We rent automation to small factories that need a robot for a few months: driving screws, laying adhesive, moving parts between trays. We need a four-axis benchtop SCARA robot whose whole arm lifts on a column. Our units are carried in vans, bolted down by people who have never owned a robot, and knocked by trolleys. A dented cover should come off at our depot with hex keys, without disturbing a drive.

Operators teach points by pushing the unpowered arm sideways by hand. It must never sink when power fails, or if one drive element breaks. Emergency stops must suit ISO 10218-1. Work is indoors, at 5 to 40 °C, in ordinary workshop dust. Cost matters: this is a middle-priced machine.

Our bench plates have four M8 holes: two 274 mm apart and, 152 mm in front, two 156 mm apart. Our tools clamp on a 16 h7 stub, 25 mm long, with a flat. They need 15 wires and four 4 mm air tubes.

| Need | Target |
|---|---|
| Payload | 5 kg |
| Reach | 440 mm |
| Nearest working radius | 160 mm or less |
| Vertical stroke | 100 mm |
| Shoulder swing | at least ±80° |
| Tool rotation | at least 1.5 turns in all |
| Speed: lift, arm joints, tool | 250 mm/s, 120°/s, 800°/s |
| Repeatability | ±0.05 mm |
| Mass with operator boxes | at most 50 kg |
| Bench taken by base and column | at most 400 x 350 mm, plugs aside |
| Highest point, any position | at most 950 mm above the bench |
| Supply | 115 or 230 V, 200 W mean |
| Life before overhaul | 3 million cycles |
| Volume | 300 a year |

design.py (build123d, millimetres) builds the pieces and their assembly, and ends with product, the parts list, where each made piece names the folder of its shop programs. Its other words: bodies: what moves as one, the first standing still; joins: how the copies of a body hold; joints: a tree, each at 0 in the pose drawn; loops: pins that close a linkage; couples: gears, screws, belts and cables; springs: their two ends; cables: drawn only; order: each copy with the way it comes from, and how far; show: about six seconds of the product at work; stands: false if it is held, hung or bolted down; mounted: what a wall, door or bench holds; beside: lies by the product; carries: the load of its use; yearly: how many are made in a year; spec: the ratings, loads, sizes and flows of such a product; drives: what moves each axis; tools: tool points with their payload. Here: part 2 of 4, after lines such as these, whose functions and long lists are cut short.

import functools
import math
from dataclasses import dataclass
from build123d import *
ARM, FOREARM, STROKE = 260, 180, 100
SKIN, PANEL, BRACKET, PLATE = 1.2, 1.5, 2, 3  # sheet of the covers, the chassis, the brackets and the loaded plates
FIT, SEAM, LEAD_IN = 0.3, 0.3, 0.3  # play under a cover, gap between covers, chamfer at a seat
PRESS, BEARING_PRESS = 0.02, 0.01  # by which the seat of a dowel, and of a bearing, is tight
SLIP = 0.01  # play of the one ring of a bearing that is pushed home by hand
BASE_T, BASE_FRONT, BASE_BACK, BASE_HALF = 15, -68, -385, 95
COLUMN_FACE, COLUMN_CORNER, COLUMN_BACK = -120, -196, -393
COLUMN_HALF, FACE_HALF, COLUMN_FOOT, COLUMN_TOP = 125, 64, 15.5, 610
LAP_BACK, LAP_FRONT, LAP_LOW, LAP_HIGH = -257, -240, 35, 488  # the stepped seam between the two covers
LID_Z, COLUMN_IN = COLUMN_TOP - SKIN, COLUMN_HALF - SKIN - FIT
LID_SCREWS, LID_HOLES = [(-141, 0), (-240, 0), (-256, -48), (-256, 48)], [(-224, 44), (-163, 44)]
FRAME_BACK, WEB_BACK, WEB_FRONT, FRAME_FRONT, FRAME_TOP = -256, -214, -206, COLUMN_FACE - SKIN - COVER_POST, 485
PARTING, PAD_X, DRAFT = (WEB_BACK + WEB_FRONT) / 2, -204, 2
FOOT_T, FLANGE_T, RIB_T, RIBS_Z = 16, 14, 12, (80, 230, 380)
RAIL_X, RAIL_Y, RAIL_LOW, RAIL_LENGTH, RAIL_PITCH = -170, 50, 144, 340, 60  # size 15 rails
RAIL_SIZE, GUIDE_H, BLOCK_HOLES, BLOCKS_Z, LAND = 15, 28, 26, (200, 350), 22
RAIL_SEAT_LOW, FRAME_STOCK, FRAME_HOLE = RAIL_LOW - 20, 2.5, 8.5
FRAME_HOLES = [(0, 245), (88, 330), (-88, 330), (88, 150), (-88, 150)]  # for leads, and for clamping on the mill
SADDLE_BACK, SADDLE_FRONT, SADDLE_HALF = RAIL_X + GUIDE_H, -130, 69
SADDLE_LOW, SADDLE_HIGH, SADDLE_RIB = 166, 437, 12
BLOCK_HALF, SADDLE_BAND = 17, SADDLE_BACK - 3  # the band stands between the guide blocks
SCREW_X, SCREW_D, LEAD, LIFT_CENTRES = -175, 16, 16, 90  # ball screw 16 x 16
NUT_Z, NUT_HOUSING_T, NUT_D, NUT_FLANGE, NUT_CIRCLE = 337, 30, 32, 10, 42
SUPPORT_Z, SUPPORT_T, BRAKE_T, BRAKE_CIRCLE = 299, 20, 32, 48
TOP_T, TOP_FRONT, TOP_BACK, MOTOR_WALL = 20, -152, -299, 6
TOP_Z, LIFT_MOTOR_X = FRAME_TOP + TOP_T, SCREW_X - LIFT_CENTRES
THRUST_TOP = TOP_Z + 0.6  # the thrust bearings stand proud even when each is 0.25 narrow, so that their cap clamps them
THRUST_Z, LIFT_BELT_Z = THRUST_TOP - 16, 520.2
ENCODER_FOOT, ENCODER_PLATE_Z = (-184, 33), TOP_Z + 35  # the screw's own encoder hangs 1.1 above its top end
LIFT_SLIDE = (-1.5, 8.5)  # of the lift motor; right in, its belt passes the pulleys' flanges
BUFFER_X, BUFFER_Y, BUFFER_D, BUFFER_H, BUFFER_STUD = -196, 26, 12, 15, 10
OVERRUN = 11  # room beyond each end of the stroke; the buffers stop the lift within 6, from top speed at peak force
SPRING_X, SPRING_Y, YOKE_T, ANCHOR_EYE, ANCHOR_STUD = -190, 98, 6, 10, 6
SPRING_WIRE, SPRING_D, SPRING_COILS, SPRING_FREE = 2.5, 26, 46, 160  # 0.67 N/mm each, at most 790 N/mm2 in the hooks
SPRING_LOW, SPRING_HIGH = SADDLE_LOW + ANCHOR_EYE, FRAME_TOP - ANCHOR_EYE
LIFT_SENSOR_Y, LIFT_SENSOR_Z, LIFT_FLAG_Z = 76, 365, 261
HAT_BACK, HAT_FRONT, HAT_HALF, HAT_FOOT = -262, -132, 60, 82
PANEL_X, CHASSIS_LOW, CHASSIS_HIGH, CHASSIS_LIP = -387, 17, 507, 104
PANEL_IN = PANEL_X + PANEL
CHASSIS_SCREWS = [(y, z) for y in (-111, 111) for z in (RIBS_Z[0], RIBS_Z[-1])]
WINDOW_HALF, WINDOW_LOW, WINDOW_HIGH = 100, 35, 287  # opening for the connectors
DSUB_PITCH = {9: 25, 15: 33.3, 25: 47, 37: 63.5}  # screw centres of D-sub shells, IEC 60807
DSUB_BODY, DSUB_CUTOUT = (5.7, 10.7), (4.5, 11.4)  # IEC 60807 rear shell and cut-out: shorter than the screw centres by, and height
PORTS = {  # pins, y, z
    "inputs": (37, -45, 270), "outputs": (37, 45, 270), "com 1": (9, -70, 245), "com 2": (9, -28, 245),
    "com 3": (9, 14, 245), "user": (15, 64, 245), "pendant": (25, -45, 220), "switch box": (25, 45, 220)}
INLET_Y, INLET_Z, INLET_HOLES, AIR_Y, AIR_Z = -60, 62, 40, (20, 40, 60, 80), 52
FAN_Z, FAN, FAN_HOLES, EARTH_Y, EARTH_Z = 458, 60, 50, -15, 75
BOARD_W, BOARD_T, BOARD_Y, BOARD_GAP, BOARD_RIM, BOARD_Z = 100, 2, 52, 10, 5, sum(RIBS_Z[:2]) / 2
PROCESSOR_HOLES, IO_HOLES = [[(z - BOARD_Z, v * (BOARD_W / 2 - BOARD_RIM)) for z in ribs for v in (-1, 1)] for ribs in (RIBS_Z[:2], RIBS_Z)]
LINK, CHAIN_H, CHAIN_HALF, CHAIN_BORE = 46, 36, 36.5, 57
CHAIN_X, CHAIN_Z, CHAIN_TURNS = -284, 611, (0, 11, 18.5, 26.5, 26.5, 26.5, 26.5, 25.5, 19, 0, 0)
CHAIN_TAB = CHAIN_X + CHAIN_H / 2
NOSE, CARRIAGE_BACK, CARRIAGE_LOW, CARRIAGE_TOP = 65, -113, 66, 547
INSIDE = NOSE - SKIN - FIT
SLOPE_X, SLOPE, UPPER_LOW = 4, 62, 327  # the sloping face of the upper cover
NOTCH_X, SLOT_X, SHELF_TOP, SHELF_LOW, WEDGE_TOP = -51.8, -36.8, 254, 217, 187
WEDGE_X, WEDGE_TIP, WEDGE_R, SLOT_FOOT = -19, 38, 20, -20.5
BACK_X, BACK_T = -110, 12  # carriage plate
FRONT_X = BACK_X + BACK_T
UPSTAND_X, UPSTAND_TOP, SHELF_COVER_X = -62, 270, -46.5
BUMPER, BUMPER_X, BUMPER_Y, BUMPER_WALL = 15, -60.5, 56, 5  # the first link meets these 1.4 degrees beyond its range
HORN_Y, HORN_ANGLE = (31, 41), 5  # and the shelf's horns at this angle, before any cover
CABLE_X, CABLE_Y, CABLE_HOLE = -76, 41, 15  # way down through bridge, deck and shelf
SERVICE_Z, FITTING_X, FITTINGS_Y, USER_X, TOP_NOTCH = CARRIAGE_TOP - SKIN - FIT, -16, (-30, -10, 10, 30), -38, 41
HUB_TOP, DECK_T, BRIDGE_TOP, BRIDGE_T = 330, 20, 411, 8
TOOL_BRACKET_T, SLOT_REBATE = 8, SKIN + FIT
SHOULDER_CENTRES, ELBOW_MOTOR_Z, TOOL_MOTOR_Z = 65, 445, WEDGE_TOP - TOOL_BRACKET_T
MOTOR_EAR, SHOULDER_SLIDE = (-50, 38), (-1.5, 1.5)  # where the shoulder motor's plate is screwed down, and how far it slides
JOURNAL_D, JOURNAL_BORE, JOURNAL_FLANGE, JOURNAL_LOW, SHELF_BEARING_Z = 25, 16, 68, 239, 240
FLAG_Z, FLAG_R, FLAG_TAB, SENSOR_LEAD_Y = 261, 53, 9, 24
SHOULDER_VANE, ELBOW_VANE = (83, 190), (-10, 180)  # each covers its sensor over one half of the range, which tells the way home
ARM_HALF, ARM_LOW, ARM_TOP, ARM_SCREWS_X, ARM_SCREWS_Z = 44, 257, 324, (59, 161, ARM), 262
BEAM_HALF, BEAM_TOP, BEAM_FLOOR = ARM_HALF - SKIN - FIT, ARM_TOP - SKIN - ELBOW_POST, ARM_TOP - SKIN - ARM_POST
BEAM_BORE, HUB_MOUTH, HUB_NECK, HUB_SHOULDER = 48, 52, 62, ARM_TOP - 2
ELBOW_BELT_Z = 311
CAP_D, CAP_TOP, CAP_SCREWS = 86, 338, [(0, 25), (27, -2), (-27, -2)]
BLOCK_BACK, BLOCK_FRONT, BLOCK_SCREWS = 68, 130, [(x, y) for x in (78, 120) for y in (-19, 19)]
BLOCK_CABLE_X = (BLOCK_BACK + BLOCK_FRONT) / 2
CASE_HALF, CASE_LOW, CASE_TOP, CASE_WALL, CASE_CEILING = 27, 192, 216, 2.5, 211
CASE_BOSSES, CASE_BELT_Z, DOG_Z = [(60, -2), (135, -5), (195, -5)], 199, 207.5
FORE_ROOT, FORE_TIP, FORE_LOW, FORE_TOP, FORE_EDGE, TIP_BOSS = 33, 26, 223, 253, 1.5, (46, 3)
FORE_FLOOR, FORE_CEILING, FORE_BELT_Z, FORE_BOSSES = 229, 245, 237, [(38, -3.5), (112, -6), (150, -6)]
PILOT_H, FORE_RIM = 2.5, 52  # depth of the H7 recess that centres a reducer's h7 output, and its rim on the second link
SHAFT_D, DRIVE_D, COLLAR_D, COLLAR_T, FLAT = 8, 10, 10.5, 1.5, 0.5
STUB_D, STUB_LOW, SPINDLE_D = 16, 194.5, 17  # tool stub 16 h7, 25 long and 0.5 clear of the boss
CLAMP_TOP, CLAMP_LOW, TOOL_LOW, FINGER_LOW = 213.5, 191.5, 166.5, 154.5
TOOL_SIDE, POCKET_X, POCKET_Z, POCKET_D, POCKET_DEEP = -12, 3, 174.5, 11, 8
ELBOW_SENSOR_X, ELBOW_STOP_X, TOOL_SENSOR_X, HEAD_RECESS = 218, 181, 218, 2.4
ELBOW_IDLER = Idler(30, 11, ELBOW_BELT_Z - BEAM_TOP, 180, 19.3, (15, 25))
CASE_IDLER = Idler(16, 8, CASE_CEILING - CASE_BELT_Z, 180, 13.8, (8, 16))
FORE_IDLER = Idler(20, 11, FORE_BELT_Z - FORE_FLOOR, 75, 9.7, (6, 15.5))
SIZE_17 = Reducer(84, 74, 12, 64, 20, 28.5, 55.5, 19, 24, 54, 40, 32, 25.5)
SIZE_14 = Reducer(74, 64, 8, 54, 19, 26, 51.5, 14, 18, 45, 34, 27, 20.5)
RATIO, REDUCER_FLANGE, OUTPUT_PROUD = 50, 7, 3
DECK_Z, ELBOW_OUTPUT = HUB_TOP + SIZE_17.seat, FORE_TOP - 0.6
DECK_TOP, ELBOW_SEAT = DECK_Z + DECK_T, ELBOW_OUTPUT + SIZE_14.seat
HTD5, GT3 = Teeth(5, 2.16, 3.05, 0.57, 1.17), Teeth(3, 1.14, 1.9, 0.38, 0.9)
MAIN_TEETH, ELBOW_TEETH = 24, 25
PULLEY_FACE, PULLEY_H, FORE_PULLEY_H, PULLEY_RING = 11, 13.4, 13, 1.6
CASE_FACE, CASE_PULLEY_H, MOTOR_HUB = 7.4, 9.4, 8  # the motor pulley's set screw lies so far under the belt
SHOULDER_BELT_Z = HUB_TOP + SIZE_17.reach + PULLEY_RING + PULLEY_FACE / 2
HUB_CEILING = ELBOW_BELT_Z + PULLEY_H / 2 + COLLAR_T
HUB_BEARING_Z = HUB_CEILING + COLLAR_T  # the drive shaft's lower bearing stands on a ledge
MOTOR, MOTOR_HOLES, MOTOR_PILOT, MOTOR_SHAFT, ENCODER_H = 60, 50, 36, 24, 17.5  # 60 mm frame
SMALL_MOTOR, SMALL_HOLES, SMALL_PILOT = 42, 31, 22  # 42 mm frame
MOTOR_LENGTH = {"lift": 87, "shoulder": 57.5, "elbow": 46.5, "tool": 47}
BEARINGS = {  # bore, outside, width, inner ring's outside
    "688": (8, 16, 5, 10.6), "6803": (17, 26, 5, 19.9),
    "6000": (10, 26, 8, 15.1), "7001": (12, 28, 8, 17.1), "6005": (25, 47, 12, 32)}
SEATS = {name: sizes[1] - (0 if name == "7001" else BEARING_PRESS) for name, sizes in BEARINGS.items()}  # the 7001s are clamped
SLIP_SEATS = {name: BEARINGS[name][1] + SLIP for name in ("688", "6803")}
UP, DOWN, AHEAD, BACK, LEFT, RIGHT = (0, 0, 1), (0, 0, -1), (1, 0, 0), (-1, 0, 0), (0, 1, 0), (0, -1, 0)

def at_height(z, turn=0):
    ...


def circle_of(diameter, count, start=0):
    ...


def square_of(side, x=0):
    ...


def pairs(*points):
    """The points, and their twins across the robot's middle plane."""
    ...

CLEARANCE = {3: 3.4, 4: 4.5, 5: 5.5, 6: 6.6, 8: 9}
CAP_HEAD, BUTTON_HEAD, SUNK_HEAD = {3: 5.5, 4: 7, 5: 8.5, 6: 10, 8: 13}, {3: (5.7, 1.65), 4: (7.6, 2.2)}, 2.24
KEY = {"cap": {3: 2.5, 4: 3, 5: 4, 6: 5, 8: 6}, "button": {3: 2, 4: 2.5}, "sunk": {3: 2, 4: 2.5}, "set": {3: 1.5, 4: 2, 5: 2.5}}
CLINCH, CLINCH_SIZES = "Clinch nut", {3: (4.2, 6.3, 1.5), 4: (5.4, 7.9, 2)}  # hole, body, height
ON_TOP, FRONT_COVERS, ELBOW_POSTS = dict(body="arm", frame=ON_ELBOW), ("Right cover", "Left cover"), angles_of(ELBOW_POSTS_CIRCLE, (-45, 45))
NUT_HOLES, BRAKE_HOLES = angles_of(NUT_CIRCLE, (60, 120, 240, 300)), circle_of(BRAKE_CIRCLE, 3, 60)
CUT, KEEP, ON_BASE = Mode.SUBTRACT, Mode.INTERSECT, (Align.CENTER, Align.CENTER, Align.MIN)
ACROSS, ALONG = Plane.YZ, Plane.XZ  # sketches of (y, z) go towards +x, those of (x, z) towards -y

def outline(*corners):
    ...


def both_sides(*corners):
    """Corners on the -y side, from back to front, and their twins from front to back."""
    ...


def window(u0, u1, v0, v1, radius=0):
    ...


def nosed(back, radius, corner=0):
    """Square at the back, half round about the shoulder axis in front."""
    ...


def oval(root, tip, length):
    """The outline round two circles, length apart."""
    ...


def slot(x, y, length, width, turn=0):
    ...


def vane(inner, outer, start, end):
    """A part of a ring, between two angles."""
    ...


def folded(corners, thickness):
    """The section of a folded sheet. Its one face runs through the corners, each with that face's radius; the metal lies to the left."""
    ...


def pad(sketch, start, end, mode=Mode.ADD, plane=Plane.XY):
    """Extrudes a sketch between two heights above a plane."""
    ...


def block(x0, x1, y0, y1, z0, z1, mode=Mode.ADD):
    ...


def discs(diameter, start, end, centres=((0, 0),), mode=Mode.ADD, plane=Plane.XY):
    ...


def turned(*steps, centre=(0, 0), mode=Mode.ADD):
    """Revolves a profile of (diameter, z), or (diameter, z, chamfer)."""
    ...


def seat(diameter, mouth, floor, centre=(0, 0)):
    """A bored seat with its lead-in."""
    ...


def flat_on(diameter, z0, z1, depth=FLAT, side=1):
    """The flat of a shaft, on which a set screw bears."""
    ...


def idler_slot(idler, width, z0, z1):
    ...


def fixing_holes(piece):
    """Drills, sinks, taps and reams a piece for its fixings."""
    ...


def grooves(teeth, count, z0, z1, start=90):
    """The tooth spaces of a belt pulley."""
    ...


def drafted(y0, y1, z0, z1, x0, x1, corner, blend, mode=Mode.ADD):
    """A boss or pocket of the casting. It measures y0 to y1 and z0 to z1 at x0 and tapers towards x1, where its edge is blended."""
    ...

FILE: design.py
def frame_casting(stock):
    """The column frame as cast, with stock on its sides, ends, back, rail lands and pads."""
    half, low, high, rear, land = COLUMN_IN + stock, BASE_T - stock, FRAME_TOP + stock, FRAME_BACK - stock, FRAME_FRONT + stock
    lean = math.tan(math.radians(DRAFT))
    foot, inner = BASE_T + FOOT_T, COLUMN_IN - FLANGE_T
    with BuildPart() as casting:
        for x in (rear, land):
            drafted(-half - 2, half + 2, low - 2, high + 2, PARTING, x, 4, 0)
        bays = [foot, *[z + side * RIB_T / 2 for z in RIBS_Z for side in (-1, 1)], high + 30]
        for z0, z1 in zip(bays[::2], bays[1::2]):  # pockets between the side flanges and the cross ribs
            drafted(-inner, inner, z0, z1, rear, WEB_BACK, 10, 4, CUT)
        edge = LAND / 2 - (land - RAIL_X) * lean
        drafted(edge - RAIL_Y, RAIL_Y - edge, foot, high + 30, land, WEB_FRONT, 10, 4, CUT)  # trough for the ball screw
        for y0, y1 in ((RAIL_Y + edge, half + 30), (-half - 30, -RAIL_Y - edge)):
            drafted(y0, y1, foot, high + 30, land, WEB_FRONT, 10, 4, CUT)
        drafted(-32, 32, SUPPORT_Z - 3, SUPPORT_Z + SUPPORT_T + 3, WEB_FRONT - 1, PAD_X + stock, 5, 0)
        drafted(LIFT_SENSOR_Y - 8, LIFT_SENSOR_Y + 10, LIFT_SENSOR_Z - 17, LIFT_SENSOR_Z + 17, WEB_FRONT - 1, PAD_X + stock, 5, 0)
        fillet([edge for face in casting.faces().filter_by(lambda f: abs(f.center().X - WEB_FRONT) < 1e-3) for wire in face.inner_wires() for edge in wire.edges()], 2)
        for side in (-1, 1):  # the foot's corners keep inside the front cover
            pad(outline(*[(x, side * y) for x, y in ((COLUMN_CORNER - 8, half + 3), (land + 1, 92), (land + 1, half + 40), (COLUMN_CORNER - 8, half + 40))]), low - 5, foot + 12, CUT)
    return casting.part


RAIL_SEATS = [(y - RAIL_SIZE / 2, y + 40, RAIL_SEAT_LOW, FRAME_TOP + 20) for y in (-RAIL_Y, RAIL_Y)]  # each has a shoulder on its right
FRAME_PADS = [(-34.5, 34.5, SUPPORT_Z - 12, SUPPORT_Z + SUPPORT_T + 12), (LIFT_SENSOR_Y - 11, LIFT_SENSOR_Y + 15, LIFT_SENSOR_Z - 25, LIFT_SENSOR_Z + 25)]


def make_column_frame():
    with BuildPart() as frame:
        add(frame_casting(FRAME_STOCK))
        block(FRAME_BACK, FRAME_FRONT, -COLUMN_IN, COLUMN_IN, BASE_T, FRAME_TOP, KEEP)
        for x, faces in ((RAIL_X, RAIL_SEATS), (PAD_X, FRAME_PADS)):
            for bounds in faces:
                pad(window(*bounds, 7.5), x, x + 5, CUT, ACROSS)
        discs(FRAME_HOLE, WEB_BACK - 1, WEB_FRONT + 1, FRAME_HOLES, CUT, ACROSS)
        fixing_holes("Column frame")
    return frame.part


def make_top_plate():
    with BuildPart() as plate:
        pad(outline(*both_sides((TOP_BACK, -42, 4), (FRAME_BACK, -42, 8), (FRAME_BACK, -COLUMN_IN), (COLUMN_CORNER - 4, -COLUMN_IN), (SPRING_X + 12, -SPRING_Y - 4), (-172, -66), (-172, -30, 8), (TOP_FRONT, -22, 4))), FRAME_TOP, TOP_Z)
        pad(window(TOP_BACK - 10, LIFT_MOTOR_X + MOTOR / 2 + LIFT_SLIDE[1] + 2.5, -MOTOR / 2 - 2, MOTOR / 2 + 2, 5.5), FRAME_TOP, TOP_Z - MOTOR_WALL, CUT)
        motor_slots(LIFT_MOTOR_X, LIFT_SLIDE, MOTOR_PILOT + 0.2, CLEARANCE[4], TOP_Z - MOTOR_WALL, TOP_Z)
        seat(SEATS["7001"], TOP_Z, THRUST_Z, (SCREW_X, 0))
        discs(23, FRAME_TOP, THRUST_Z, [(SCREW_X, 0)], CUT)
        fixing_holes("Top plate")
    return plate.part


def slide_slot(x, y, slide, width):
    return slot(x + sum(slide) / 2, y, slide[1] - slide[0], width)


def motor_slots(x, slide, middle, corners, z0, z1):
    """A 60 mm motor slides in these, to tension its belt."""
    pad(slide_slot(x, 0, slide, middle), z0, z1, CUT)
    for u, v in square_of(MOTOR_HOLES, x):
        pad(slide_slot(u, v, slide, corners), z0, z1, CUT)


def make_bearing_cap():
    with BuildPart() as cap:
        pad(window(SCREW_X - 21, SCREW_X + 21, -21, 21, 6), THRUST_TOP, THRUST_TOP + PLATE)
        discs(23, THRUST_TOP, THRUST_TOP + PLATE, [(SCREW_X, 0)], CUT)
        fixing_holes("Bearing cap")
    return cap.part


def make_encoder_plate():  # holds the screw's own encoder over its top end
    x, y = ENCODER_FOOT
    with BuildPart() as plate:
        pad(window(x - 8, SCREW_X + 14, -y - 7, y + 7, 3), ENCODER_PLATE_Z, ENCODER_PLATE_Z + BRACKET)
        fixing_holes("Encoder plate")
    return plate.part


def make_screw_support():
    with BuildPart() as support:
        pad(outline(*both_sides((PAD_X, -32), (-160, -32, 6), (-147, -18, 6))), SUPPORT_Z, SUPPORT_Z + SUPPORT_T)
        seat(SEATS["6000"], SUPPORT_Z + SUPPORT_T, SUPPORT_Z + 2, (SCREW_X, 0))
        discs(22, SUPPORT_Z, SUPPORT_Z + 2, [(SCREW_X, 0)], CUT)
        discs(9, SUPPORT_Z + SUPPORT_T - 4, SUPPORT_Z + SUPPORT_T, [(SCREW_X + u, v) for u, v in NUT_HOLES], CUT)  # room for the nut's screws in an overrun
        fixing_holes("Screw support")
    return support.part


def make_nut_housing():
    with BuildPart() as housing:
        pad(outline(*both_sides((BUFFER_X - BUFFER_D / 2, -32, 3), (SADDLE_BAND, -32))), NUT_Z, NUT_Z + NUT_HOUSING_T)
        seat(NUT_D, NUT_Z, NUT_Z + NUT_HOUSING_T, (SCREW_X, 0))
        fixing_holes("Nut housing")
    return housing.part


def make_saddle():
    with BuildPart() as saddle:
        pad(window(-SADDLE_HALF, SADDLE_HALF, SADDLE_LOW, SADDLE_HIGH), SADDLE_BACK, SADDLE_FRONT, plane=ACROSS)
        for y in (-RAIL_Y, RAIL_Y):  # the ribs reach through the front cover
            pad(window(y - SADDLE_RIB / 2, y + SADDLE_RIB / 2, SADDLE_LOW, SADDLE_HIGH), SADDLE_FRONT, BACK_X, plane=ACROSS)
        block(SADDLE_BAND, SADDLE_BACK, BLOCK_HALF - RAIL_Y, RAIL_Y - BLOCK_HALF - 0.5, SADDLE_LOW, SADDLE_HIGH)  # its right edge bears on two blocks, which squares the arm to the rails
        for z0, z1 in ((186, 322), (382, 420)):
            pad(window(-26, 26, z0, z1, 11), SADDLE_BAND, SADDLE_FRONT, CUT, ACROSS)
        fixing_holes("Saddle")
    return saddle.part


def make_spring_yoke():  # reaches round the rails to the two balance springs
    tips = [(SPRING_X - 10, 4 - SPRING_Y, 4), (SPRING_X, -11 - SPRING_Y, 4)]
    with BuildPart() as yoke:
        pad(outline(*both_sides((SADDLE_BACK, -RAIL_Y - 3, 6), *tips, (COLUMN_FACE - 3.5, -RAIL_Y - 9, 6))), SADDLE_LOW - YOKE_T, SADDLE_LOW)
        fixing_holes("Spring yoke")
    return yoke.part


def make_balance_spring():
    length, bore = SPRING_HIGH - SPRING_LOW, SPRING_D - 2 * SPRING_WIRE
    with BuildPart() as spring:
        turned((bore, 0), (SPRING_D, 0), (SPRING_D, length), (bore, length))
    return spring.part


def make_lift_flag():
    edge = LIFT_SENSOR_Y + SKIN / 2
    with BuildPart() as flag:
        pad(folded([(SADDLE_BACK, 57), (SADDLE_BACK, edge, 2 * SKIN), (PAD_X + 10, edge)], SKIN), LIFT_FLAG_Z - 14, LIFT_FLAG_Z + 14)
        fixing_holes("Lift flag")
    return flag.part


def make_head_bracket():  # carries the lid and the chain's fixed end
    radius, backing = 2 * BRACKET, COLUMN_FACE - SKIN - FIT
    with BuildPart() as bracket:
        pad(folded([(HAT_FOOT, TOP_Z + BRACKET), (HAT_HALF, TOP_Z + BRACKET, BRACKET), (HAT_HALF, LID_Z, radius), (-HAT_HALF, LID_Z, radius), (-HAT_HALF, TOP_Z + BRACKET, BRACKET), (-HAT_FOOT, TOP_Z + BRACKET)], BRACKET), HAT_BACK, HAT_FRONT, plane=ACROSS)
        pad(outline((-200, TOP_Z - 1), (HAT_FRONT, TOP_Z - 1), (HAT_FRONT, LID_Z - 20), (-200, TOP_Z + 20)), -HAT_FOOT, HAT_FOOT, CUT, ALONG)  # room for the saddle
        pad(folded([(HAT_BACK + 1, LID_Z), (CHAIN_TAB, LID_Z, radius), (CHAIN_TAB, CHAIN_Z - 36)], BRACKET), -28, 28, plane=ALONG)
        pad(folded([(backing, LID_Z - 30), (backing, LID_Z, radius), (HAT_FRONT - 1, LID_Z)], BRACKET), -28, 28, plane=ALONG)  # backs the front covers' seam
        discs(8, LID_Z - BRACKET, LID_Z, LID_HOLES, CUT)
        fixing_holes("Head bracket")
    return bracket.part


def column_plan(back):
    return both_sides((back, -COLUMN_HALF), (COLUMN_CORNER, -COLUMN_HALF, 2 * SKIN), (COLUMN_FACE, -FACE_HALF, 2 * SKIN))


def make_right_cover():
    outer, inner, low, high = RAIL_Y + SADDLE_RIB / 2 + 1.5, RAIL_Y - SADDLE_RIB / 2 - 1.5, SADDLE_LOW - OVERRUN, SADDLE_HIGH + STROKE + OVERRUN
    way = [(-outer, low, 2), (-inner, low, 2), (-inner, SADDLE_LOW - 2, 2), (0, SADDLE_LOW - 2), (0, SADDLE_HIGH + 4), (-inner, SADDLE_HIGH + 4, 2), (-inner, high, 2), (-outer, high, 2)]
    with BuildPart() as cover:  # the two halves meet behind the carriage, and come off sideways with the lift down
        pad(folded([*column_plan(LAP_BACK)[:3], (COLUMN_FACE, -SEAM / 2)], SKIN), COLUMN_FOOT, LID_Z)
        block(LAP_BACK, LAP_FRONT, -COLUMN_HALF, 0, LAP_LOW, LAP_HIGH, CUT)
        pad(outline(*way), COLUMN_FACE - SKIN, COLUMN_FACE, CUT, ACROSS)  # for the saddle's rib
        fixing_holes("Right cover")
    return cover.part


def make_left_cover():
    with BuildPart() as cover:
        add(mirror(make_right_cover(), ALONG, Mode.PRIVATE))
    return cover.part


def make_column_floor():  # keeps fingers out of the controller; its air comes in beside the base
    back, front = COLUMN_BACK + SKIN + FIT, FRAME_BACK - FIT
    with BuildPart() as floor:
        pad(window(back, front, -COLUMN_IN, COLUMN_IN, 2), BASE_T, BASE_T + SKIN)
        for x, y in pairs(*[((back + front) / 2 + 9 * k, (BASE_HALF + COLUMN_IN) / 2 - 1) for k in range(-6, 7)]):
            pad(slot(x, y, 15, 4.5, 90), BASE_T, BASE_T + SKIN, CUT)
        fixing_holes("Column floor")
    return floor.part


def fan_slots(x0, x1):
    for k in range(-3, 4):
        pad(slot(0, FAN_Z + 7.5 * k, 2 * math.sqrt(26**2 - (7.5 * k) ** 2) - 2, 4.5), x0, x1, CUT, ACROSS)


def make_rear_cover():
    front = LAP_FRONT - SEAM
    with BuildPart() as cover:
        pad(folded([(front, COLUMN_HALF), (COLUMN_BACK, COLUMN_HALF, 2 * SKIN), (COLUMN_BACK, -COLUMN_HALF, 2 * SKIN), (front, -COLUMN_HALF)], SKIN), COLUMN_FOOT, LID_Z)
        for z0, z1 in ((COLUMN_FOOT, LAP_LOW + SEAM), (LAP_HIGH - SEAM, LID_Z)):
            block(LAP_BACK - SEAM, front, -COLUMN_HALF, COLUMN_HALF, z0, z1, CUT)
        pad(window(-WINDOW_HALF, WINDOW_HALF, WINDOW_LOW, WINDOW_HIGH, 5), COLUMN_BACK, COLUMN_BACK + SKIN, CUT, ACROSS)
        fan_slots(COLUMN_BACK, COLUMN_BACK + SKIN)
        fixing_holes("Rear cover")
    return cover.part


LID_SEAM, CHAIN_SLOT = -234, CHAIN_HALF + 1.5


def make_lid():  # its tongue closes the rear lid's slot in front of the chain
    with BuildPart() as lid:
        pad(outline(*both_sides((CHAIN_TAB + 2.5, SEAM - CHAIN_SLOT), (LID_SEAM, SEAM - CHAIN_SLOT), (LID_SEAM, -COLUMN_HALF), *column_plan(0)[1:3])), LID_Z, COLUMN_TOP)
        discs(8, LID_Z, COLUMN_TOP, LID_HOLES, CUT)
        fixing_holes("Lid")
    return lid.part


def make_rear_lid():  # draws back from the chain
    with BuildPart() as lid:
        pad(outline(*both_sides((COLUMN_BACK, -COLUMN_HALF, 2 * SKIN), (LID_SEAM - SEAM, -COLUMN_HALF), (LID_SEAM - SEAM, -CHAIN_SLOT), (CHAIN_X - CHAIN_H / 2 - 1.5, -CHAIN_SLOT, 1))), LID_Z, COLUMN_TOP)
        fixing_holes("Rear lid")
    return lid.part


def port_outline(pins, short, height):
    half = (DSUB_PITCH[pins] - short) / 2
    return window(-half, half, -height / 2, height / 2, 2)


def port_cutout(pins, u, v):
    """The standard cut-out, which runs out into the holes of the two jack posts."""
    return Location((u, v, 0)) * (port_outline(pins, *DSUB_CUTOUT) + slot(0, 0, DSUB_PITCH[pins], CLEARANCE[3]))


def make_chassis():  # its back is the connector panel
    radius = 2 * PANEL
    with BuildPart() as chassis:
        side = [(FRAME_BACK, CHASSIS_LIP), (FRAME_BACK, COLUMN_IN, radius), (PANEL_X, COLUMN_IN, radius)]
        pad(folded([*side, *[(c[0], -c[1], *c[2:]) for c in side[::-1]]], PANEL), CHASSIS_LOW, CHASSIS_HIGH)
        for z0, z1 in ((45, 250), (275, 478)):  # hand holes for the wiring
            pad(window(PANEL_X + 20, FRAME_BACK - 18, z0, z1, 10), -COLUMN_HALF, COLUMN_HALF, CUT, ALONG)
        for pins, y, z in PORTS.values():
            pad(port_cutout(pins, y, z), PANEL_X, PANEL_IN, CUT, ACROSS)
        pad(window(INLET_Y - 24, INLET_Y + 24, INLET_Z - 14, INLET_Z + 14, 1), PANEL_X, PANEL_IN, CUT, ACROSS)  # IEC 60320 C14 module
        discs(12.2, PANEL_X, PANEL_IN, [(y, AIR_Z) for y in AIR_Y], CUT, ACROSS)
        discs(10, PANEL_X, PANEL_IN, CHASSIS_SCREWS, CUT, ACROSS)  # for the driver
        fan_slots(PANEL_X, PANEL_IN)
        fixing_holes("Chassis")
    return chassis.part


def board_bounds(holes):
    return holes[0][0] - BOARD_RIM, holes[-1][0] + BOARD_RIM, -BOARD_W / 2, BOARD_W / 2


def make_board(holes):
    with BuildPart() as board:
        block(*board_bounds(holes), 0, BOARD_T)
        discs(3.2, 0, BOARD_T, holes, CUT)
    return board.part


def make_processor_board():
    return make_board(PROCESSOR_HOLES)


def make_io_board():
    return make_board(IO_HOLES)


# ================================================================ carriage
def make_carriage_plate():
    with BuildPart() as plate:
        pad(window(-INSIDE, INSIDE, CARRIAGE_LOW + 2, SERVICE_Z, 2), BACK_X, FRONT_X, plane=ACROSS)
        for z0, z1 in ((85, 148), (445, 500)):
            pad(window(-46, 46, z0, z1, 11), BACK_X, BACK_X + 9, CUT, ACROSS)
        fixing_holes("Carriage plate")
    return plate.part


def cable_holes(z0, z1):
    discs(CABLE_HOLE, z0, z1, pairs((CABLE_X, CABLE_Y)), CUT)


def make_shelf():  # carries the lower shoulder bearing and the shoulder's stops
    low, top, lean = SHELF_LOW + SKIN + FIT, SHELF_TOP - SKIN, math.radians(HORN_ANGLE)
    horn = [(-(ARM_HALF + y * math.sin(lean)) / math.cos(lean), -y, 1) for y in HORN_Y[::-1]]
    with BuildPart() as shelf:
        pad(nosed(FRONT_X, INSIDE), low, top)
        pad(outline(*both_sides((FRONT_X, -INSIDE), (BUMPER_X, -INSIDE), (BUMPER_X, -HORN_Y[1], 5.5), *horn, (UPSTAND_X, -HORN_Y[0], 5.5))), top, UPSTAND_TOP)
        pad(outline(*both_sides((-72, -31, 5.5), (-85, -31, 5.5), (-85, -50, 5.5), (50, -50, 50))), low, SHELF_BEARING_Z - 3, CUT)
        seat(SEATS["6005"], top, SHELF_BEARING_Z)
        discs(41, low, top, mode=CUT)
        cable_holes(low, UPSTAND_TOP)
        fixing_holes("Shelf")
    return shelf.part


def make_deck():  # carries the shoulder reducer
    with BuildPart() as deck:
        pad(nosed(FRONT_X, INSIDE), DECK_Z, DECK_TOP)
        seat(SIZE_17.body, DECK_Z, DECK_TOP)
        cable_holes(DECK_Z, DECK_TOP)
        fixing_holes("Deck")
    return deck.part


HOUSING_SPIGOT, SPIGOT_H, BRIDGE_BEARING_Z = 44, 1.5, BRIDGE_TOP - BRIDGE_T + 1.5


def make_motor_bridge():
    ceiling = BRIDGE_TOP - BRIDGE_T
    with BuildPart() as bridge:
        pad(outline(*both_sides((FRONT_X + 0.5, -INSIDE, 2), (-10, -INSIDE, 6), (32, -32, 6))), DECK_TOP, BRIDGE_TOP)
        block(FRONT_X, NOSE, -50, 50, DECK_TOP, ceiling, CUT)
        motor_slots(-SHOULDER_CENTRES, SHOULDER_SLIDE, 45, 8.5, ceiling, BRIDGE_TOP)  # the motor lifts out with its pulley and screws
        seat(HOUSING_SPIGOT, BRIDGE_TOP, BRIDGE_TOP - SPIGOT_H)
        seat(SEATS["688"], BRIDGE_TOP - SPIGOT_H, BRIDGE_BEARING_Z)
        discs(13, ceiling, BRIDGE_TOP, mode=CUT)
        cable_holes(ceiling, BRIDGE_TOP)
        fixing_holes("Motor bridge")
    return bridge.part


def make_motor_plate():  # slides on the bridge to tension the shoulder's belt
    (x, y), half = MOTOR_EAR, MOTOR / 2 + 1.5
    back, front = -SHOULDER_CENTRES - half + 1, half - 1 - SHOULDER_CENTRES
    with BuildPart() as plate:
        pad(outline(*both_sides((back, -half, 2), (x - 14, -half, 3), (x - 14, -y - 7, 3), (front, -y - 7, 3))), BRIDGE_TOP, BRIDGE_TOP + PLATE)
        discs(MOTOR_PILOT + 0.3, BRIDGE_TOP, BRIDGE_TOP + PLATE, [(-SHOULDER_CENTRES, 0)], CUT)  # 60 mm motor flange
        for ear in pairs(MOTOR_EAR):
            pad(slide_slot(*ear, SHOULDER_SLIDE, CLEARANCE[4]), BRIDGE_TOP, BRIDGE_TOP + PLATE, CUT)
        fixing_holes("Motor plate")
    return plate.part


def make_coupling_housing():
    with BuildPart() as housing:
        pad(window(-MOTOR / 2, MOTOR / 2, -MOTOR / 2, MOTOR / 2, 4), BRIDGE_TOP, ELBOW_MOTOR_Z)
        turned((0, BRIDGE_TOP - SPIGOT_H + 0.3), (HOUSING_SPIGOT - 0.04, BRIDGE_TOP - SPIGOT_H + 0.3, LEAD_IN), (HOUSING_SPIGOT - 0.04, BRIDGE_TOP), (0, BRIDGE_TOP))
        seat(MOTOR_PILOT, ELBOW_MOTOR_Z, BRIDGE_TOP - SPIGOT_H)
        block(-1, 17, 0, MOTOR, BRIDGE_TOP + 2.5, ELBOW_MOTOR_Z, CUT)  # a key reaches the coupling
        fixing_holes("Coupling housing")
    return housing.part


def wedge_plan(inset=0):
    """The lower housing's corners in front of its straight sides."""
    slant = math.atan2(NOSE, WEDGE_TIP - WEDGE_X)
    return [(WEDGE_X - inset * math.tan(slant / 2), inset - NOSE, max(2 * SKIN - inset, 1)), (WEDGE_TIP - inset / math.sin(slant), 0, WEDGE_R - inset)]


def make_tool_motor_bracket():  # its top is the floor of the slot; its dowels and its bore hold the motor on the shoulder's axis
    with BuildPart() as bracket:
        pad(outline(*both_sides((FRONT_X, -44), (-86, -44, 2), (-84, -30, 5.5), (-58, -30, 5.5), (-46, -INSIDE + 0.3, 2), *wedge_plan(SKIN + 0.4))), TOOL_MOTOR_Z, WEDGE_TOP)
        block(SLOT_X - SKIN - FIT, SLOT_FOOT + SEAM, -NOSE, NOSE, WEDGE_TOP - SLOT_REBATE, WEDGE_TOP, CUT)  # for the slot wall's foot
        seat(SMALL_PILOT, TOOL_MOTOR_Z, WEDGE_TOP)  # H7, for the pilot of a 42 mm motor flange
        fixing_holes("Tool motor bracket")
    return bracket.part


def make_service_bracket():  # carries the user's connector and air fittings
    with BuildPart() as bracket:
        pad(folded([(-3, SERVICE_Z), (FRONT_X, SERVICE_Z, 2 * BRACKET), (FRONT_X, 518)], BRACKET), -60, 60, plane=ALONG)
        pad(window(FRONT_X - 5, -58, -TOP_NOTCH, TOP_NOTCH, 2), 500, CARRIAGE_TOP, CUT)
        discs(12.2, SERVICE_Z - BRACKET, SERVICE_Z, [(FITTING_X, y) for y in FITTINGS_Y], CUT)
        pad(Location((USER_X, 0, 0), (0, 0, 90)) * port_cutout(15, 0, 0), SERVICE_Z - BRACKET, SERVICE_Z, CUT)
        fixing_holes("Service bracket")
    return bracket.part


def slope_height(x):
    return CARRIAGE_TOP - (x - SLOPE_X) * math.tan(math.radians(SLOPE))


def make_upper_cover():
    lean, rim = math.radians(SLOPE), CARRIAGE_TOP - SKIN

    def edge(radius):  # the cut edge, square to the sheet, on which the roof's slope lies
        angles = [math.radians(a) for a in range(-90, 91, 6)]
        drop = [SKIN * (math.cos(lean) + math.sin(lean) * math.tan(lean) * math.sin(a) ** 2) + 0.1 for a in angles]
        return Edge.make_spline([(radius * math.cos(a), radius * math.sin(a), slope_height(NOSE * math.cos(a)) - d) for a, d in zip(angles, drop)])

    with BuildPart() as cover:
        pad(folded(both_sides((CARRIAGE_BACK, -NOSE), (NOSE, -NOSE, NOSE)), SKIN), SHELF_TOP + SEAM, rim)
        block(NOTCH_X, NOSE, -NOSE, NOSE, SHELF_TOP, UPPER_LOW, CUT)
        add(Solid.extrude(Face.make_surface_from_curves(edge(NOSE - 4), edge(NOSE + 4)), (0, 0, 150)), mode=CUT)
        fixing_holes("Upper cover")
    return cover.part


def make_upper_roof():
    with BuildPart() as roof:
        pad(folded([(NOSE + 5, slope_height(NOSE + 5)), (SLOPE_X, CARRIAGE_TOP, 2 * SKIN), (CARRIAGE_BACK, CARRIAGE_TOP)], SKIN), -NOSE, NOSE, plane=ALONG)
        down = Vector(math.cos(math.radians(SLOPE)), 0, -math.sin(math.radians(SLOPE)))
        face = Plane((0, 0, slope_height(0)), x_dir=down, z_dir=down.cross(Vector(LEFT)))
        with BuildSketch(face.offset(1)):  # the slope follows the round nose
            with Locations((14, 0)):
                Rectangle(200, 3 * NOSE, align=(Align.MIN, Align.CENTER))
            Ellipse(NOSE / down.X, NOSE, mode=CUT)
        extrude(amount=-4, mode=CUT)
        pad(window(CARRIAGE_BACK - 5, FITTING_X + 10, -TOP_NOTCH, TOP_NOTCH, 2), SERVICE_Z, CARRIAGE_TOP, CUT)
    return roof.part


def make_notch_wall():
    low = UPSTAND_TOP + SEAM
    with BuildPart() as wall:
        pad(folded([(UPSTAND_X - 3, low), (NOTCH_X, low, 2 * SKIN), (NOTCH_X, UPPER_LOW + 12)], SKIN), -INSIDE, INSIDE, plane=ALONG)  # its foot shuts the gap to the shelf
        pad(slot(UPSTAND_X - 1, SENSOR_LEAD_Y, 6, 5), low, low + SKIN, CUT)  # for the sensor's lead
        fixing_holes("Notch wall")
    return wall.part


def make_slot_wall():
    with BuildPart() as wall:
        pad(folded([(SLOT_FOOT, WEDGE_TOP), (SLOT_X, WEDGE_TOP, SKIN), (SLOT_X, SHELF_LOW + SKIN)], SKIN), -INSIDE, INSIDE, plane=ALONG)
        fixing_holes("Slot wall")
    return wall.part


def make_shelf_band():
    with BuildPart() as band:
        pad(folded(both_sides((SLOT_X + SEAM, -NOSE), (NOSE, -NOSE, NOSE)), SKIN), SHELF_LOW + SKIN, SHELF_TOP - SKIN)
        fixing_holes("Shelf band")
    return band.part


def make_shelf_top():
    with BuildPart() as top:
        pad(outline(*both_sides((SHELF_COVER_X, -INSIDE), (SLOT_X + SEAM, -INSIDE), (SLOT_X + SEAM, -NOSE), (NOSE, -NOSE, NOSE))), SHELF_TOP - SKIN, SHELF_TOP)
        pad(slot(SHELF_COVER_X / 2, 0, -SHELF_COVER_X, 40), SHELF_TOP - SKIN, SHELF_TOP, CUT)  # forked, to draw forward past the journal
    return top.part


def make_shelf_floor():  # keeps the sensor leads off the belt case
    with BuildPart() as floor:
        pad(nosed(SLOT_X + SEAM, NOSE), SHELF_LOW, SHELF_LOW + SKIN)
        discs(40, SHELF_LOW, SHELF_LOW + SKIN, mode=CUT)  # the leads are threaded through here
    return floor.part


def make_lower_cover():
    with BuildPart() as cover:
        pad(folded(both_sides((CARRIAGE_BACK, -NOSE), *wedge_plan()), SKIN), CARRIAGE_LOW + SKIN, SHELF_TOP)
        block(SLOT_X, NOSE, -NOSE, NOSE, WEDGE_TOP, SHELF_TOP, CUT)
        fixing_holes("Lower cover")
    return cover.part


def make_lower_floor():
    with BuildPart() as floor:
        pad(outline(*both_sides((CARRIAGE_BACK, -NOSE), *wedge_plan())), CARRIAGE_LOW, CARRIAGE_LOW + SKIN)
    return floor.part


def reducer_pulley(piece, reducer, belt_z, count):
    """Teeth of 5 mm pitch, on a ring that centres on a reducer's input."""
    low, top, tip = belt_z - PULLEY_FACE / 2, belt_z + PULLEY_FACE / 2, 2 * (HTD5.radius(count) - HTD5.line)
    face = low - PULLEY_RING
    with BuildPart() as pulley:
        turned((reducer.bore, face), (reducer.input, face), (reducer.input, face - 2, LEAD_IN), (42, face - 2), (42, low), (tip, low), (tip, top), (reducer.bore, top, LEAD_IN))
        grooves(HTD5, count, low, top)
        fixing_holes(piece)
    return pulley.part


def make_shoulder_pulley():
    return reducer_pulley("Shoulder pulley", SIZE_17, SHOULDER_BELT_Z, MAIN_TEETH)


def make_elbow_pulley():
    return reducer_pulley("Elbow pulley", SIZE_14, ELBOW_BELT_Z, ELBOW_TEETH)


DRIVE_LOW, DRIVE_HIGH = ELBOW_BELT_Z - PULLEY_H / 2, ELBOW_MOTOR_Z - MOTOR_SHAFT - 0.5
DRIVE_END, DRIVE_SHOULDERS = SHAFT_D - SLIP, (HUB_BEARING_Z + BEARINGS["688"][2], BRIDGE_BEARING_Z - 0.5)

def make_drive_shaft():  # leads the elbow's drive down through the shoulder; it stands on its lower bearing and floats in the upper
    low, high = DRIVE_SHOULDERS
    with BuildPart() as shaft:
        turned((0, DRIVE_LOW), (DRIVE_END, DRIVE_LOW, 0.5), (DRIVE_END, low), (DRIVE_D, low), (DRIVE_D, high), (DRIVE_END, high), (DRIVE_END, DRIVE_HIGH, 0.5), (0, DRIVE_HIGH))
        flat_on(SHAFT_D, DRIVE_LOW, ELBOW_BELT_Z + 4)
        flat_on(SHAFT_D, DRIVE_HIGH - 8, DRIVE_HIGH)
    return shaft.part


# ================================================================ first link
def make_arm_beam():
    x = ELBOW_IDLER.x
    with BuildPart() as beam:
        pad(oval(BEAM_HALF, BEAM_HALF, ARM), ARM_LOW, BEAM_TOP)
        block(-ARM_HALF, 1 - BEAM_HALF, -12, 12, ARM_LOW, BEAM_TOP, CUT)  # flat for the flag
        for x0, x1 in ((44, x - 11), (x + 11, ELBOW_SENSOR_X - 5)):
            pad(window(x0, x1, -34, 34, 7), BEAM_FLOOR, BEAM_TOP, CUT)
        pad(window(0, x + 20, -19, -7), BEAM_TOP - 12, BEAM_TOP, CUT)  # way for the sensor leads
        discs(BEAM_BORE, ARM_LOW, BEAM_TOP, mode=CUT)
        seat(JOURNAL_FLANGE, ARM_LOW, BEAM_FLOOR)
        discs(SIZE_14.flange + 1, ARM_LOW, ELBOW_SEAT, [(ARM, 0)], CUT)
        seat(SIZE_14.body, ELBOW_SEAT, BEAM_TOP, (ARM, 0))
        idler_slot(ELBOW_IDLER, 15, ARM_LOW, BEAM_TOP - 6)  # a key reaches the idler's screw
        idler_slot(ELBOW_IDLER, CLEARANCE[4], ARM_LOW, BEAM_TOP)
        discs(10, ARM_LOW, BEAM_FLOOR, [(BLOCK_CABLE_X, 0)], CUT)
        fixing_holes("Arm beam")
    return beam.part


def make_shoulder_hub():  # hangs the link on the reducer and lets the elbow's belt out
    with BuildPart() as hub:
        discs(2 * BEAM_HALF, BEAM_TOP, HUB_SHOULDER)
        block(20, ARM_HALF, -ARM_HALF, ARM_HALF, BEAM_TOP, HUB_SHOULDER, CUT)
        discs(HUB_NECK, HUB_CEILING, HUB_TOP + PILOT_H)
        pad(oval(HUB_MOUTH / 2, HUB_MOUTH / 2, ARM_HALF), BEAM_TOP, HUB_CEILING, CUT)  # the belt slips past the pulley's flange
        seat(SIZE_17.output, HUB_TOP + PILOT_H, HUB_TOP)
        discs(SIZE_17.shaft + 2, HUB_TOP - 1.5, HUB_TOP, mode=CUT)
        seat(SEATS["688"], HUB_TOP - 1.5, HUB_BEARING_Z)
        discs(13, HUB_CEILING, HUB_TOP, mode=CUT)
        fixing_holes("Shoulder hub")
    return hub.part


def make_journal():  # hollow, for the sensor leads
    shoulder, low = SHELF_BEARING_Z + BEARINGS["6005"][2], JOURNAL_LOW
    with BuildPart() as journal:
        turned((JOURNAL_BORE, low, 0.5), (JOURNAL_D, low, 0.8), (JOURNAL_D, shoulder), (30, shoulder), (30, ARM_LOW), (JOURNAL_FLANGE - 0.04, ARM_LOW), (JOURNAL_FLANGE - 0.04, BEAM_FLOOR, 0.5), (JOURNAL_BORE, BEAM_FLOOR, 0.5))
        fixing_holes("Journal")
    return journal.part


ARM_SEAM = 20


def make_arm_cover():  # draws off past the elbow
    with BuildPart() as cover:
        pad(folded(both_sides((ARM_SEAM + SEAM, -ARM_HALF), (ARM + ARM_HALF, -ARM_HALF, ARM_HALF)), SKIN), ARM_LOW, ARM_TOP - SKIN)
        fixing_holes("Arm cover")
    return cover.part


def make_hub_cover():  # draws back from the hub, just above the flag's vane
    with BuildPart() as cover:
        pad(folded([(ARM_SEAM, ARM_HALF), (-ARM_HALF, ARM_HALF, ARM_HALF), (-ARM_HALF, -ARM_HALF, ARM_HALF), (ARM_SEAM, -ARM_HALF)], SKIN), FLAG_Z + SKIN, ARM_TOP - SKIN)
        pad(outline((0, 0), (-50, -12), (-50, 12)), ARM_LOW, BEAM_TOP + 2, CUT)  # notch for the flag
        fixing_holes("Hub cover")
    return cover.part


def make_arm_top():  # its origin is on the elbow's axis
    low = ARM_TOP - SKIN
    with BuildPart() as top:
        pad(outline(*both_sides((-ARM - 12, -ARM_HALF + 1.7, 1), (-ARM, -ARM_HALF), (ARM_HALF, -ARM_HALF, ARM_HALF))), low, ARM_TOP)
        pad(slot(-ARM - ARM_HALF / 2, 0, ARM_HALF, HUB_NECK + 2), low, ARM_TOP, CUT)  # forked, to draw out past the hub
        discs(36, low, ARM_TOP, mode=CUT)  # a key reaches the pulley
        discs(3, low, ARM_TOP, [(81 - ARM, -17)], CUT)
        fixing_holes("Arm top")
    return top.part


CAP_RELIEF = 7


def make_elbow_cap():
    with BuildPart() as cap:
        discs(CAP_D, ARM_TOP, CAP_TOP)
        fillet(cap.edges().sort_by(Axis.Z)[-1], 6)
        discs(CAP_RELIEF, ARM_TOP, ARM_TOP + HEAD_RECESS, ELBOW_POSTS, CUT)  # over the screws of the link's top
        fixing_holes("Elbow cap")
    return cap.part


def make_shoulder_flag():
    face, low = 1 - BEAM_HALF, FLAG_Z - SKIN / 2
    with BuildPart() as flag:
        pad(folded([(-ARM_HALF - 3, low), (face, low, 2 * SKIN), (face, BEAM_TOP)], SKIN), -FLAG_TAB, FLAG_TAB, plane=ALONG)
        pad(vane(ARM_HALF + 2, FLAG_R, *SHOULDER_VANE), low, low + SKIN)
        fixing_holes("Shoulder flag")
    return flag.part


def make_spacer_block():
    with BuildPart() as spacer:
        pad(window(BLOCK_BACK, BLOCK_FRONT, -CASE_HALF, CASE_HALF, 2), CASE_TOP, ARM_LOW)
        pad(window(BLOCK_BACK + 17, BLOCK_FRONT - 17, -14, 14, 8), CASE_TOP, ARM_LOW, CUT)
        fixing_holes("Spacer block")
    return spacer.part


def make_belt_case():
    low, inner = CASE_LOW + SKIN, CASE_HALF - CASE_WALL
    with BuildPart() as case:
        pad(oval(CASE_HALF, CASE_HALF, ARM), low, CASE_TOP)
        pad(oval(inner, inner, ARM), low, CASE_CEILING, CUT)
        discs(7, low, CASE_CEILING, CASE_BOSSES)
        discs(10, CASE_CEILING, CASE_TOP, [(BLOCK_CABLE_X, 0), (ARM, 0)], CUT)
        idler_slot(CASE_IDLER, 8.5, CASE_TOP - HEAD_RECESS, CASE_TOP)
        idler_slot(CASE_IDLER, CLEARANCE[4], CASE_CEILING, CASE_TOP)
        fixing_holes("Belt case")
    return case.part


def make_case_floor():
    with BuildPart() as floor:
        pad(oval(CASE_HALF, CASE_HALF, ARM), CASE_LOW, CASE_LOW + SKIN)
        pad(slot(-CASE_HALF / 2, 0, CASE_HALF, 16), CASE_LOW, CASE_LOW + SKIN, CUT)  # slides in past the motor's pulley
        fixing_holes("Case floor")
    return floor.part


# ================================================================ second link and tool
def make_forearm():
    bearing = BEARINGS["688"]
    with BuildPart() as link:
        pad(oval(FORE_ROOT, FORE_TIP, FOREARM), FORE_LOW, FORE_TOP)
        fillet(link.faces().sort_by(Axis.Z)[-1].edges(), FORE_EDGE)
        discs(FORE_RIM, FORE_TOP, ELBOW_OUTPUT + PILOT_H)
        pad(oval(FORE_ROOT - 2.5, FORE_TIP - 2.5, FOREARM), FORE_LOW, FORE_FLOOR, CUT)  # rebate for the bearing plate
        pad(oval(FORE_ROOT - 4, FORE_TIP - 4, FOREARM), FORE_FLOOR, FORE_CEILING, CUT)
        discs(8, FORE_FLOOR, FORE_CEILING, FORE_BOSSES)
        seat(SIZE_14.output, ELBOW_OUTPUT + PILOT_H, ELBOW_OUTPUT)
        discs(SIZE_14.shaft + 2, ELBOW_OUTPUT - 1.4, ELBOW_OUTPUT, mode=CUT)
        for x in (0, FOREARM):
            seat(SLIP_SEATS["688"], FORE_CEILING, FORE_CEILING + bearing[2], (x, 0))
            discs(13, FORE_CEILING, FORE_CEILING + bearing[2] + 1, [(x, 0)], CUT)
        fixing_holes("Forearm")
    return link.part


def make_elbow_flag():  # lies round the rim, between the two links
    with BuildPart() as flag:
        discs(2 * (FORE_ROOT - FORE_EDGE), FORE_TOP, FORE_TOP + SKIN)
        pad(vane(FORE_RIM / 2, ARM_HALF, *ELBOW_VANE), FORE_TOP, FORE_TOP + SKIN)
        discs(FORE_RIM + FIT, FORE_TOP, FORE_TOP + SKIN, mode=CUT)
        fixing_holes("Elbow flag")
    return flag.part


def make_bearing_plate():  # only its boss is seen from outside
    low = FORE_LOW - TIP_BOSS[1]
    with BuildPart() as plate:
        pad(oval(FORE_ROOT - 2.53, FORE_TIP - 2.53, FOREARM), FORE_LOW, FORE_FLOOR)
        discs(TIP_BOSS[0], low, FORE_LOW, [(FOREARM, 0)])
        for x, name, hole in ((0, "688", 13), (FOREARM, "6803", 23)):
            seat(SLIP_SEATS[name], FORE_FLOOR, FORE_FLOOR - BEARINGS[name][2], (x, 0))
            discs(hole, low, FORE_FLOOR, [(x, 0)], CUT)
        idler_slot(FORE_IDLER, 8.5, FORE_LOW, FORE_LOW + HEAD_RECESS)
        idler_slot(FORE_IDLER, CLEARANCE[4], FORE_LOW, FORE_FLOOR)
        fixing_holes("Bearing plate")
    return plate.part


SHAFT_TOP, RELAY_LOW = FORE_CEILING + BEARINGS["688"][2], CASE_BELT_Z - CASE_PULLEY_H / 2


def make_relay_shaft():
    with BuildPart() as shaft:
        collar = FORE_FLOOR + COLLAR_T
        turned((0, RELAY_LOW), (SHAFT_D, RELAY_LOW, 0.5), (SHAFT_D, FORE_FLOOR), (COLLAR_D, FORE_FLOOR), (COLLAR_D, collar), (SHAFT_D, collar), (SHAFT_D, SHAFT_TOP, 0.5), (0, SHAFT_TOP))
        flat_on(SHAFT_D, FORE_BELT_Z - 4, FORE_BELT_Z + 4)
        for side in (-1, 1):
            flat_on(SHAFT_D, RELAY_LOW, DOG_Z + 4, side=side)
    return shaft.part


def make_spindle():
    collar, stub = FORE_FLOOR + COLLAR_T, STUB_D - 0.01
    with BuildPart() as spindle:
        turned((0, STUB_LOW), (stub, STUB_LOW, 0.8), (stub, FORE_LOW), (SPINDLE_D, FORE_LOW, LEAD_IN), (SPINDLE_D, FORE_FLOOR), (19.5, FORE_FLOOR), (19.5, collar), (SHAFT_D, collar), (SHAFT_D, SHAFT_TOP, 0.5), (0, SHAFT_TOP))
        flat_on(SHAFT_D, FORE_BELT_Z - 4, FORE_BELT_Z + 4)
        flat_on(STUB_D, STUB_LOW + 4, STUB_LOW + 14, 1)
    return spindle.part


def make_tool_clamp():
    with BuildPart() as clamp:
        pad(window(-20, 20, -14, 14, 1), CLAMP_LOW, CLAMP_TOP)
        seat(STUB_D, CLAMP_TOP, STUB_LOW)
        fixing_holes("Tool clamp")
    return clamp.part


def make_tool_body():
    with BuildPart() as body:
        pad(window(-17, 25, TOOL_SIDE, 20, 1), TOOL_LOW, CLAMP_LOW)
        for y0, y1 in ((TOOL_SIDE, -3), (13, 20)):  # two fingers take the work between them
            pad(window(17, 25, y0, y1, 1), FINGER_LOW, TOOL_LOW)
        pad(window(17, 35, 0, 10, 3.5), TOOL_LOW, CLAMP_LOW, CUT)
        discs(POCKET_D, -TOOL_SIDE - POCKET_DEEP, -TOOL_SIDE, [(POCKET_X, POCKET_Z)], CUT, ALONG)
        fixing_holes("Tool body")
    return body.part


# ================================================================ bought parts, to their catalogue sizes
@functools.cache
def make_screw(kind, d, length):
    """ISO 4762 cap, ISO 7380 button, ISO 10642 countersunk or ISO 4026 set screw."""
    shank = [(0, -length), (d, -length, 0.1 * d)]
    with BuildPart() as screw:
        if kind == "cap":
            top = d
            turned(*shank, (d, 0), (CAP_HEAD[d], 0), (CAP_HEAD[d], top, 0.1 * d), (0, top))
        elif kind == "button":
            head, top = BUTTON_HEAD[d]
            turned(*shank, (d, 0), (head, 0), (head, 0.15 * top), (0.9 * head, 0.42 * top), (0.7 * head, 0.77 * top), (0.46 * head, top), (0, top))
        elif kind == "sunk":
            top = 0
            turned(*shank, (d, (1 - SUNK_HEAD) * d / 2), (SUNK_HEAD * d, top), (0, top))
        else:
            top = 0
            turned(*shank, (d, top), (0, top))
        with BuildSketch(Plane.XY.offset(top)):
            RegularPolygon(KEY[kind][d] / 2, 6, major_radius=False)
        extrude(amount=-0.45 * d, mode=CUT)
    return screw.part


@functools.cache
def make_dowel(d, length):
    with BuildPart() as pin:
        turned((0, 0), (d, 0, 0.1 * d), (d, length, 0.1 * d), (0, length))
    return pin.part


def hexagon(flats, z0, z1):
    pad(outline(*circle_of(flats / math.cos(math.radians(30)), 6)), z0, z1)


def make_nut(d, flats, height):
    with BuildPart() as nut:
        hexagon(flats, 0, height)
        turned((d, 0), (1.3 * flats, 0), (1.3 * flats, height), (d, height), mode=KEEP)
    return nut.part


def make_sleeve(bore, outside, height):
    with BuildPart() as sleeve:
        turned((bore, 0), (outside, 0), (outside, height), (bore, height))
    return sleeve.part


def make_lock_nut():
    with BuildPart() as nut:
        turned((12, 0), (17, 0), (22, 1.4), (22, 5.4), (12, 5.4))
        extrude([at_height(0, turn) * window(9.2, 12, -1.5, 1.5) for turn in range(0, 360, 90)], amount=5.4, dir=UP, mode=CUT)
    return nut.part


def make_bearing(name, ring):
    bore, outside, width, split = BEARINGS[name]
    inner, outer = split if ring == "outer" else bore, split if ring == "inner" else outside
    with BuildPart() as bearing:
        turned((inner, 0), (outer, 0), (outer, width), (inner, width))
        for z in (0, width - 0.3) if ring != "inner" else ():  # the seals lie below the faces
            turned((split, z), (outside - 0.35 * (outside - split), z), (outside - 0.35 * (outside - split), z + 0.3), (split, z + 0.3), mode=CUT)
    return bearing.part


def make_clinch_nut(d):
    shank, body, height = CLINCH_SIZES[d]
    with BuildPart() as nut:
        turned((d, -0.9), (shank, -0.9), (shank, 0), (body, 0), (body, height), (d, height))
    return nut.part


def socket_depth(d, height):
    return min(2 * d + 2, height - 1)


def make_standoff(d, flats, height, stud):
    with BuildPart() as post:
        hexagon(flats, 0, height)
        discs(d, -stud, 0)
        discs(d, height - socket_depth(d, height), height, mode=CUT)
    return post.part


def make_buffer(outside, d, stud):
    with BuildPart() as buffer:
        turned((0, -stud), (d, -stud), (d, 0), (outside, 0), (outside, BUFFER_H, 1), (0, BUFFER_H))
    return buffer.part


def make_bumper():
    """Its back lies on z = 0. The head of the link cover's screw dips into its counterbore."""
    with BuildPart() as bumper:
        pad(window(-BUMPER / 2, BUMPER / 2, -BUMPER / 2, BUMPER / 2, 1), 0, BUMPER)
        discs(CLEARANCE[4], 0, BUMPER, mode=CUT)
        discs(9, BUMPER_WALL, BUMPER, mode=CUT)
    return bumper.part


def make_spring_anchor():
    with BuildPart() as anchor:
        discs(5, -ANCHOR_STUD, 0)
        hexagon(8, 0, 4)
        pad(outline((-3.5, 4), (3.5, 4), (3.5, ANCHOR_EYE + 3.5, 3.5), (-3.5, ANCHOR_EYE + 3.5, 3.5)), -1.25, 1.25, plane=ALONG)
        discs(SPRING_WIRE + 1, -2, 2, [(0, ANCHOR_EYE)], CUT, ALONG)
    return anchor.part


def make_idler(idler):
    low, top = idler.reach - idler.width / 2, idler.reach + idler.width / 2
    with BuildPart() as roller:
        turned((4, 0), (9, 0), (9, low), (idler.d, low, 0.4), (idler.d, top, 0.4), (0, top), (0, 8), (4, 8))
    return roller.part


def make_motor(axis):
    """Five-phase stepper with its encoder; the flange lies on z = 0 and the sockets towards -x."""
    small, length = axis == "tool", MOTOR_LENGTH[axis]
    side, holes, pilot, thread, shaft = (SMALL_MOTOR, SMALL_HOLES, SMALL_PILOT, 3, 5) if small else (MOTOR, MOTOR_HOLES, MOTOR_PILOT, 4, SHAFT_D)

    def frame(corner):
        a, b = side / 2, side / 2 - corner
        return outline(*both_sides((-a, -b), (-b, -a), (b, -a), (a, -b)))

    with BuildPart() as motor:
        pad(frame(side / 7), -length, 0)
        for z0, z1 in ((-11, 0), (-length, 11 - length)):  # end caps
            pad(frame(3.5), z0, z1)
        discs(pilot, 0, 1.5)
        turned((0, -length), (0.6 * side, -length), (0.6 * side, -length - ENCODER_H, 1.5), (0, -length - ENCODER_H))
        block(1 - side / 2, -0.3 * side - 1, -8, 8, -length - 6, -length)  # keyed socket of the windings
        discs(thread, -5 if small else -10, 0, square_of(holes), CUT)
        discs(shaft + 0.1, -length, 1.5, mode=CUT)
        discs(0.5 * side + 0.6, 11.7 - length, -11.7, mode=CUT)
    return motor.part


def make_rotor(axis):
    small, length = axis == "tool", MOTOR_LENGTH[axis]
    side, shaft = (SMALL_MOTOR, 5) if small else (MOTOR, SHAFT_D)
    with BuildPart() as rotor:
        turned((0, 0.5 - length), (shaft, 0.5 - length), (shaft, 12 - length), (0.5 * side, 12 - length), (0.5 * side, -12), (shaft, -12), (shaft, MOTOR_SHAFT, 0.3), (0, MOTOR_SHAFT))
        flat_on(shaft, 4, MOTOR_SHAFT)
    return rotor.part


def make_reducer_housing(r, start):
    """The output face is z = 0."""
    with BuildPart() as housing:
        flange = r.seat - REDUCER_FLANGE
        turned((r.output + 0.1, OUTPUT_PROUD), (r.body, OUTPUT_PROUD, 0.8), (r.body, flange), (r.flange, flange), (r.flange, r.seat), (r.body, r.seat), (r.body, r.seat + r.depth, 0.8), (r.shaft + 0.1, r.seat + r.depth), (r.shaft + 0.1, r.seat - 2.2), (r.output + 0.1, r.seat - 2.2))
        discs(3.5, flange, r.seat, circle_of(r.circle, r.screws, start), CUT)
    return housing.part


def make_reducer_output(r):
    with BuildPart() as output:
        turned((r.shaft + 0.1, 1), (r.shaft + 5, 1), (r.shaft + 5, 0), (r.output, 0, LEAD_IN), (r.output, r.seat - 2.3), (r.shaft + 0.1, r.seat - 2.3))
        discs(3, 0, 5, circle_of(r.output_circle, r.screws), CUT)
        discs(3 + PRESS, 0, 4, r.dowel(), CUT)
    return output.part


def make_reducer_input(r):
    end = r.seat + r.depth + 0.1
    with BuildPart() as shaft:
        turned((r.bore, -1), (r.shaft, -1, 0.5), (r.shaft, end), (r.input, end), (r.input, r.reach), (r.bore, r.reach))
        discs(3, r.reach - 5, r.reach, circle_of(r.input_circle, 6), CUT)
    return shaft.part


THREAD_LOW, THREAD_HIGH, LOCK_NUT_Z = SUPPORT_Z + 13, THRUST_Z, THRUST_TOP + COLLAR_T


def make_ball_screw():
    pulley = LIFT_BELT_Z - PULLEY_H / 2
    with BuildPart() as screw:
        turned((0, SUPPORT_Z - 18), (SHAFT_D, SUPPORT_Z - 18, 0.5), (SHAFT_D, SUPPORT_Z + 1), (10, SUPPORT_Z + 1, 0.5), (10, THREAD_LOW - 2), (14, THREAD_LOW - 2), (14, THREAD_LOW), (SCREW_D, THREAD_LOW), (SCREW_D, THREAD_HIGH), (12, THREAD_HIGH), (12, pulley), (SHAFT_D, pulley), (SHAFT_D, pulley + PULLEY_H, 0.5), (0, pulley + PULLEY_H))
        flat_on(SHAFT_D, pulley + 1, pulley + PULLEY_H)
        discs(4, pulley + PULLEY_H - 3, pulley + PULLEY_H, mode=CUT)  # for the encoder's magnet
        flat_on(SHAFT_D, SUPPORT_Z - 18, SUPPORT_Z - 1)
    return screw.part


def make_ball_nut():
    with BuildPart() as nut:
        turned((SCREW_D, -NUT_FLANGE), (53, -NUT_FLANGE), (53, 0), (NUT_D, 0), (NUT_D, 28, 0.5), (SCREW_D, 28))
        block(-19, 19, -30, 30, -NUT_FLANGE, 28, KEEP)
        discs(4.5, -NUT_FLANGE, 0, NUT_HOLES, CUT)
    return nut.part
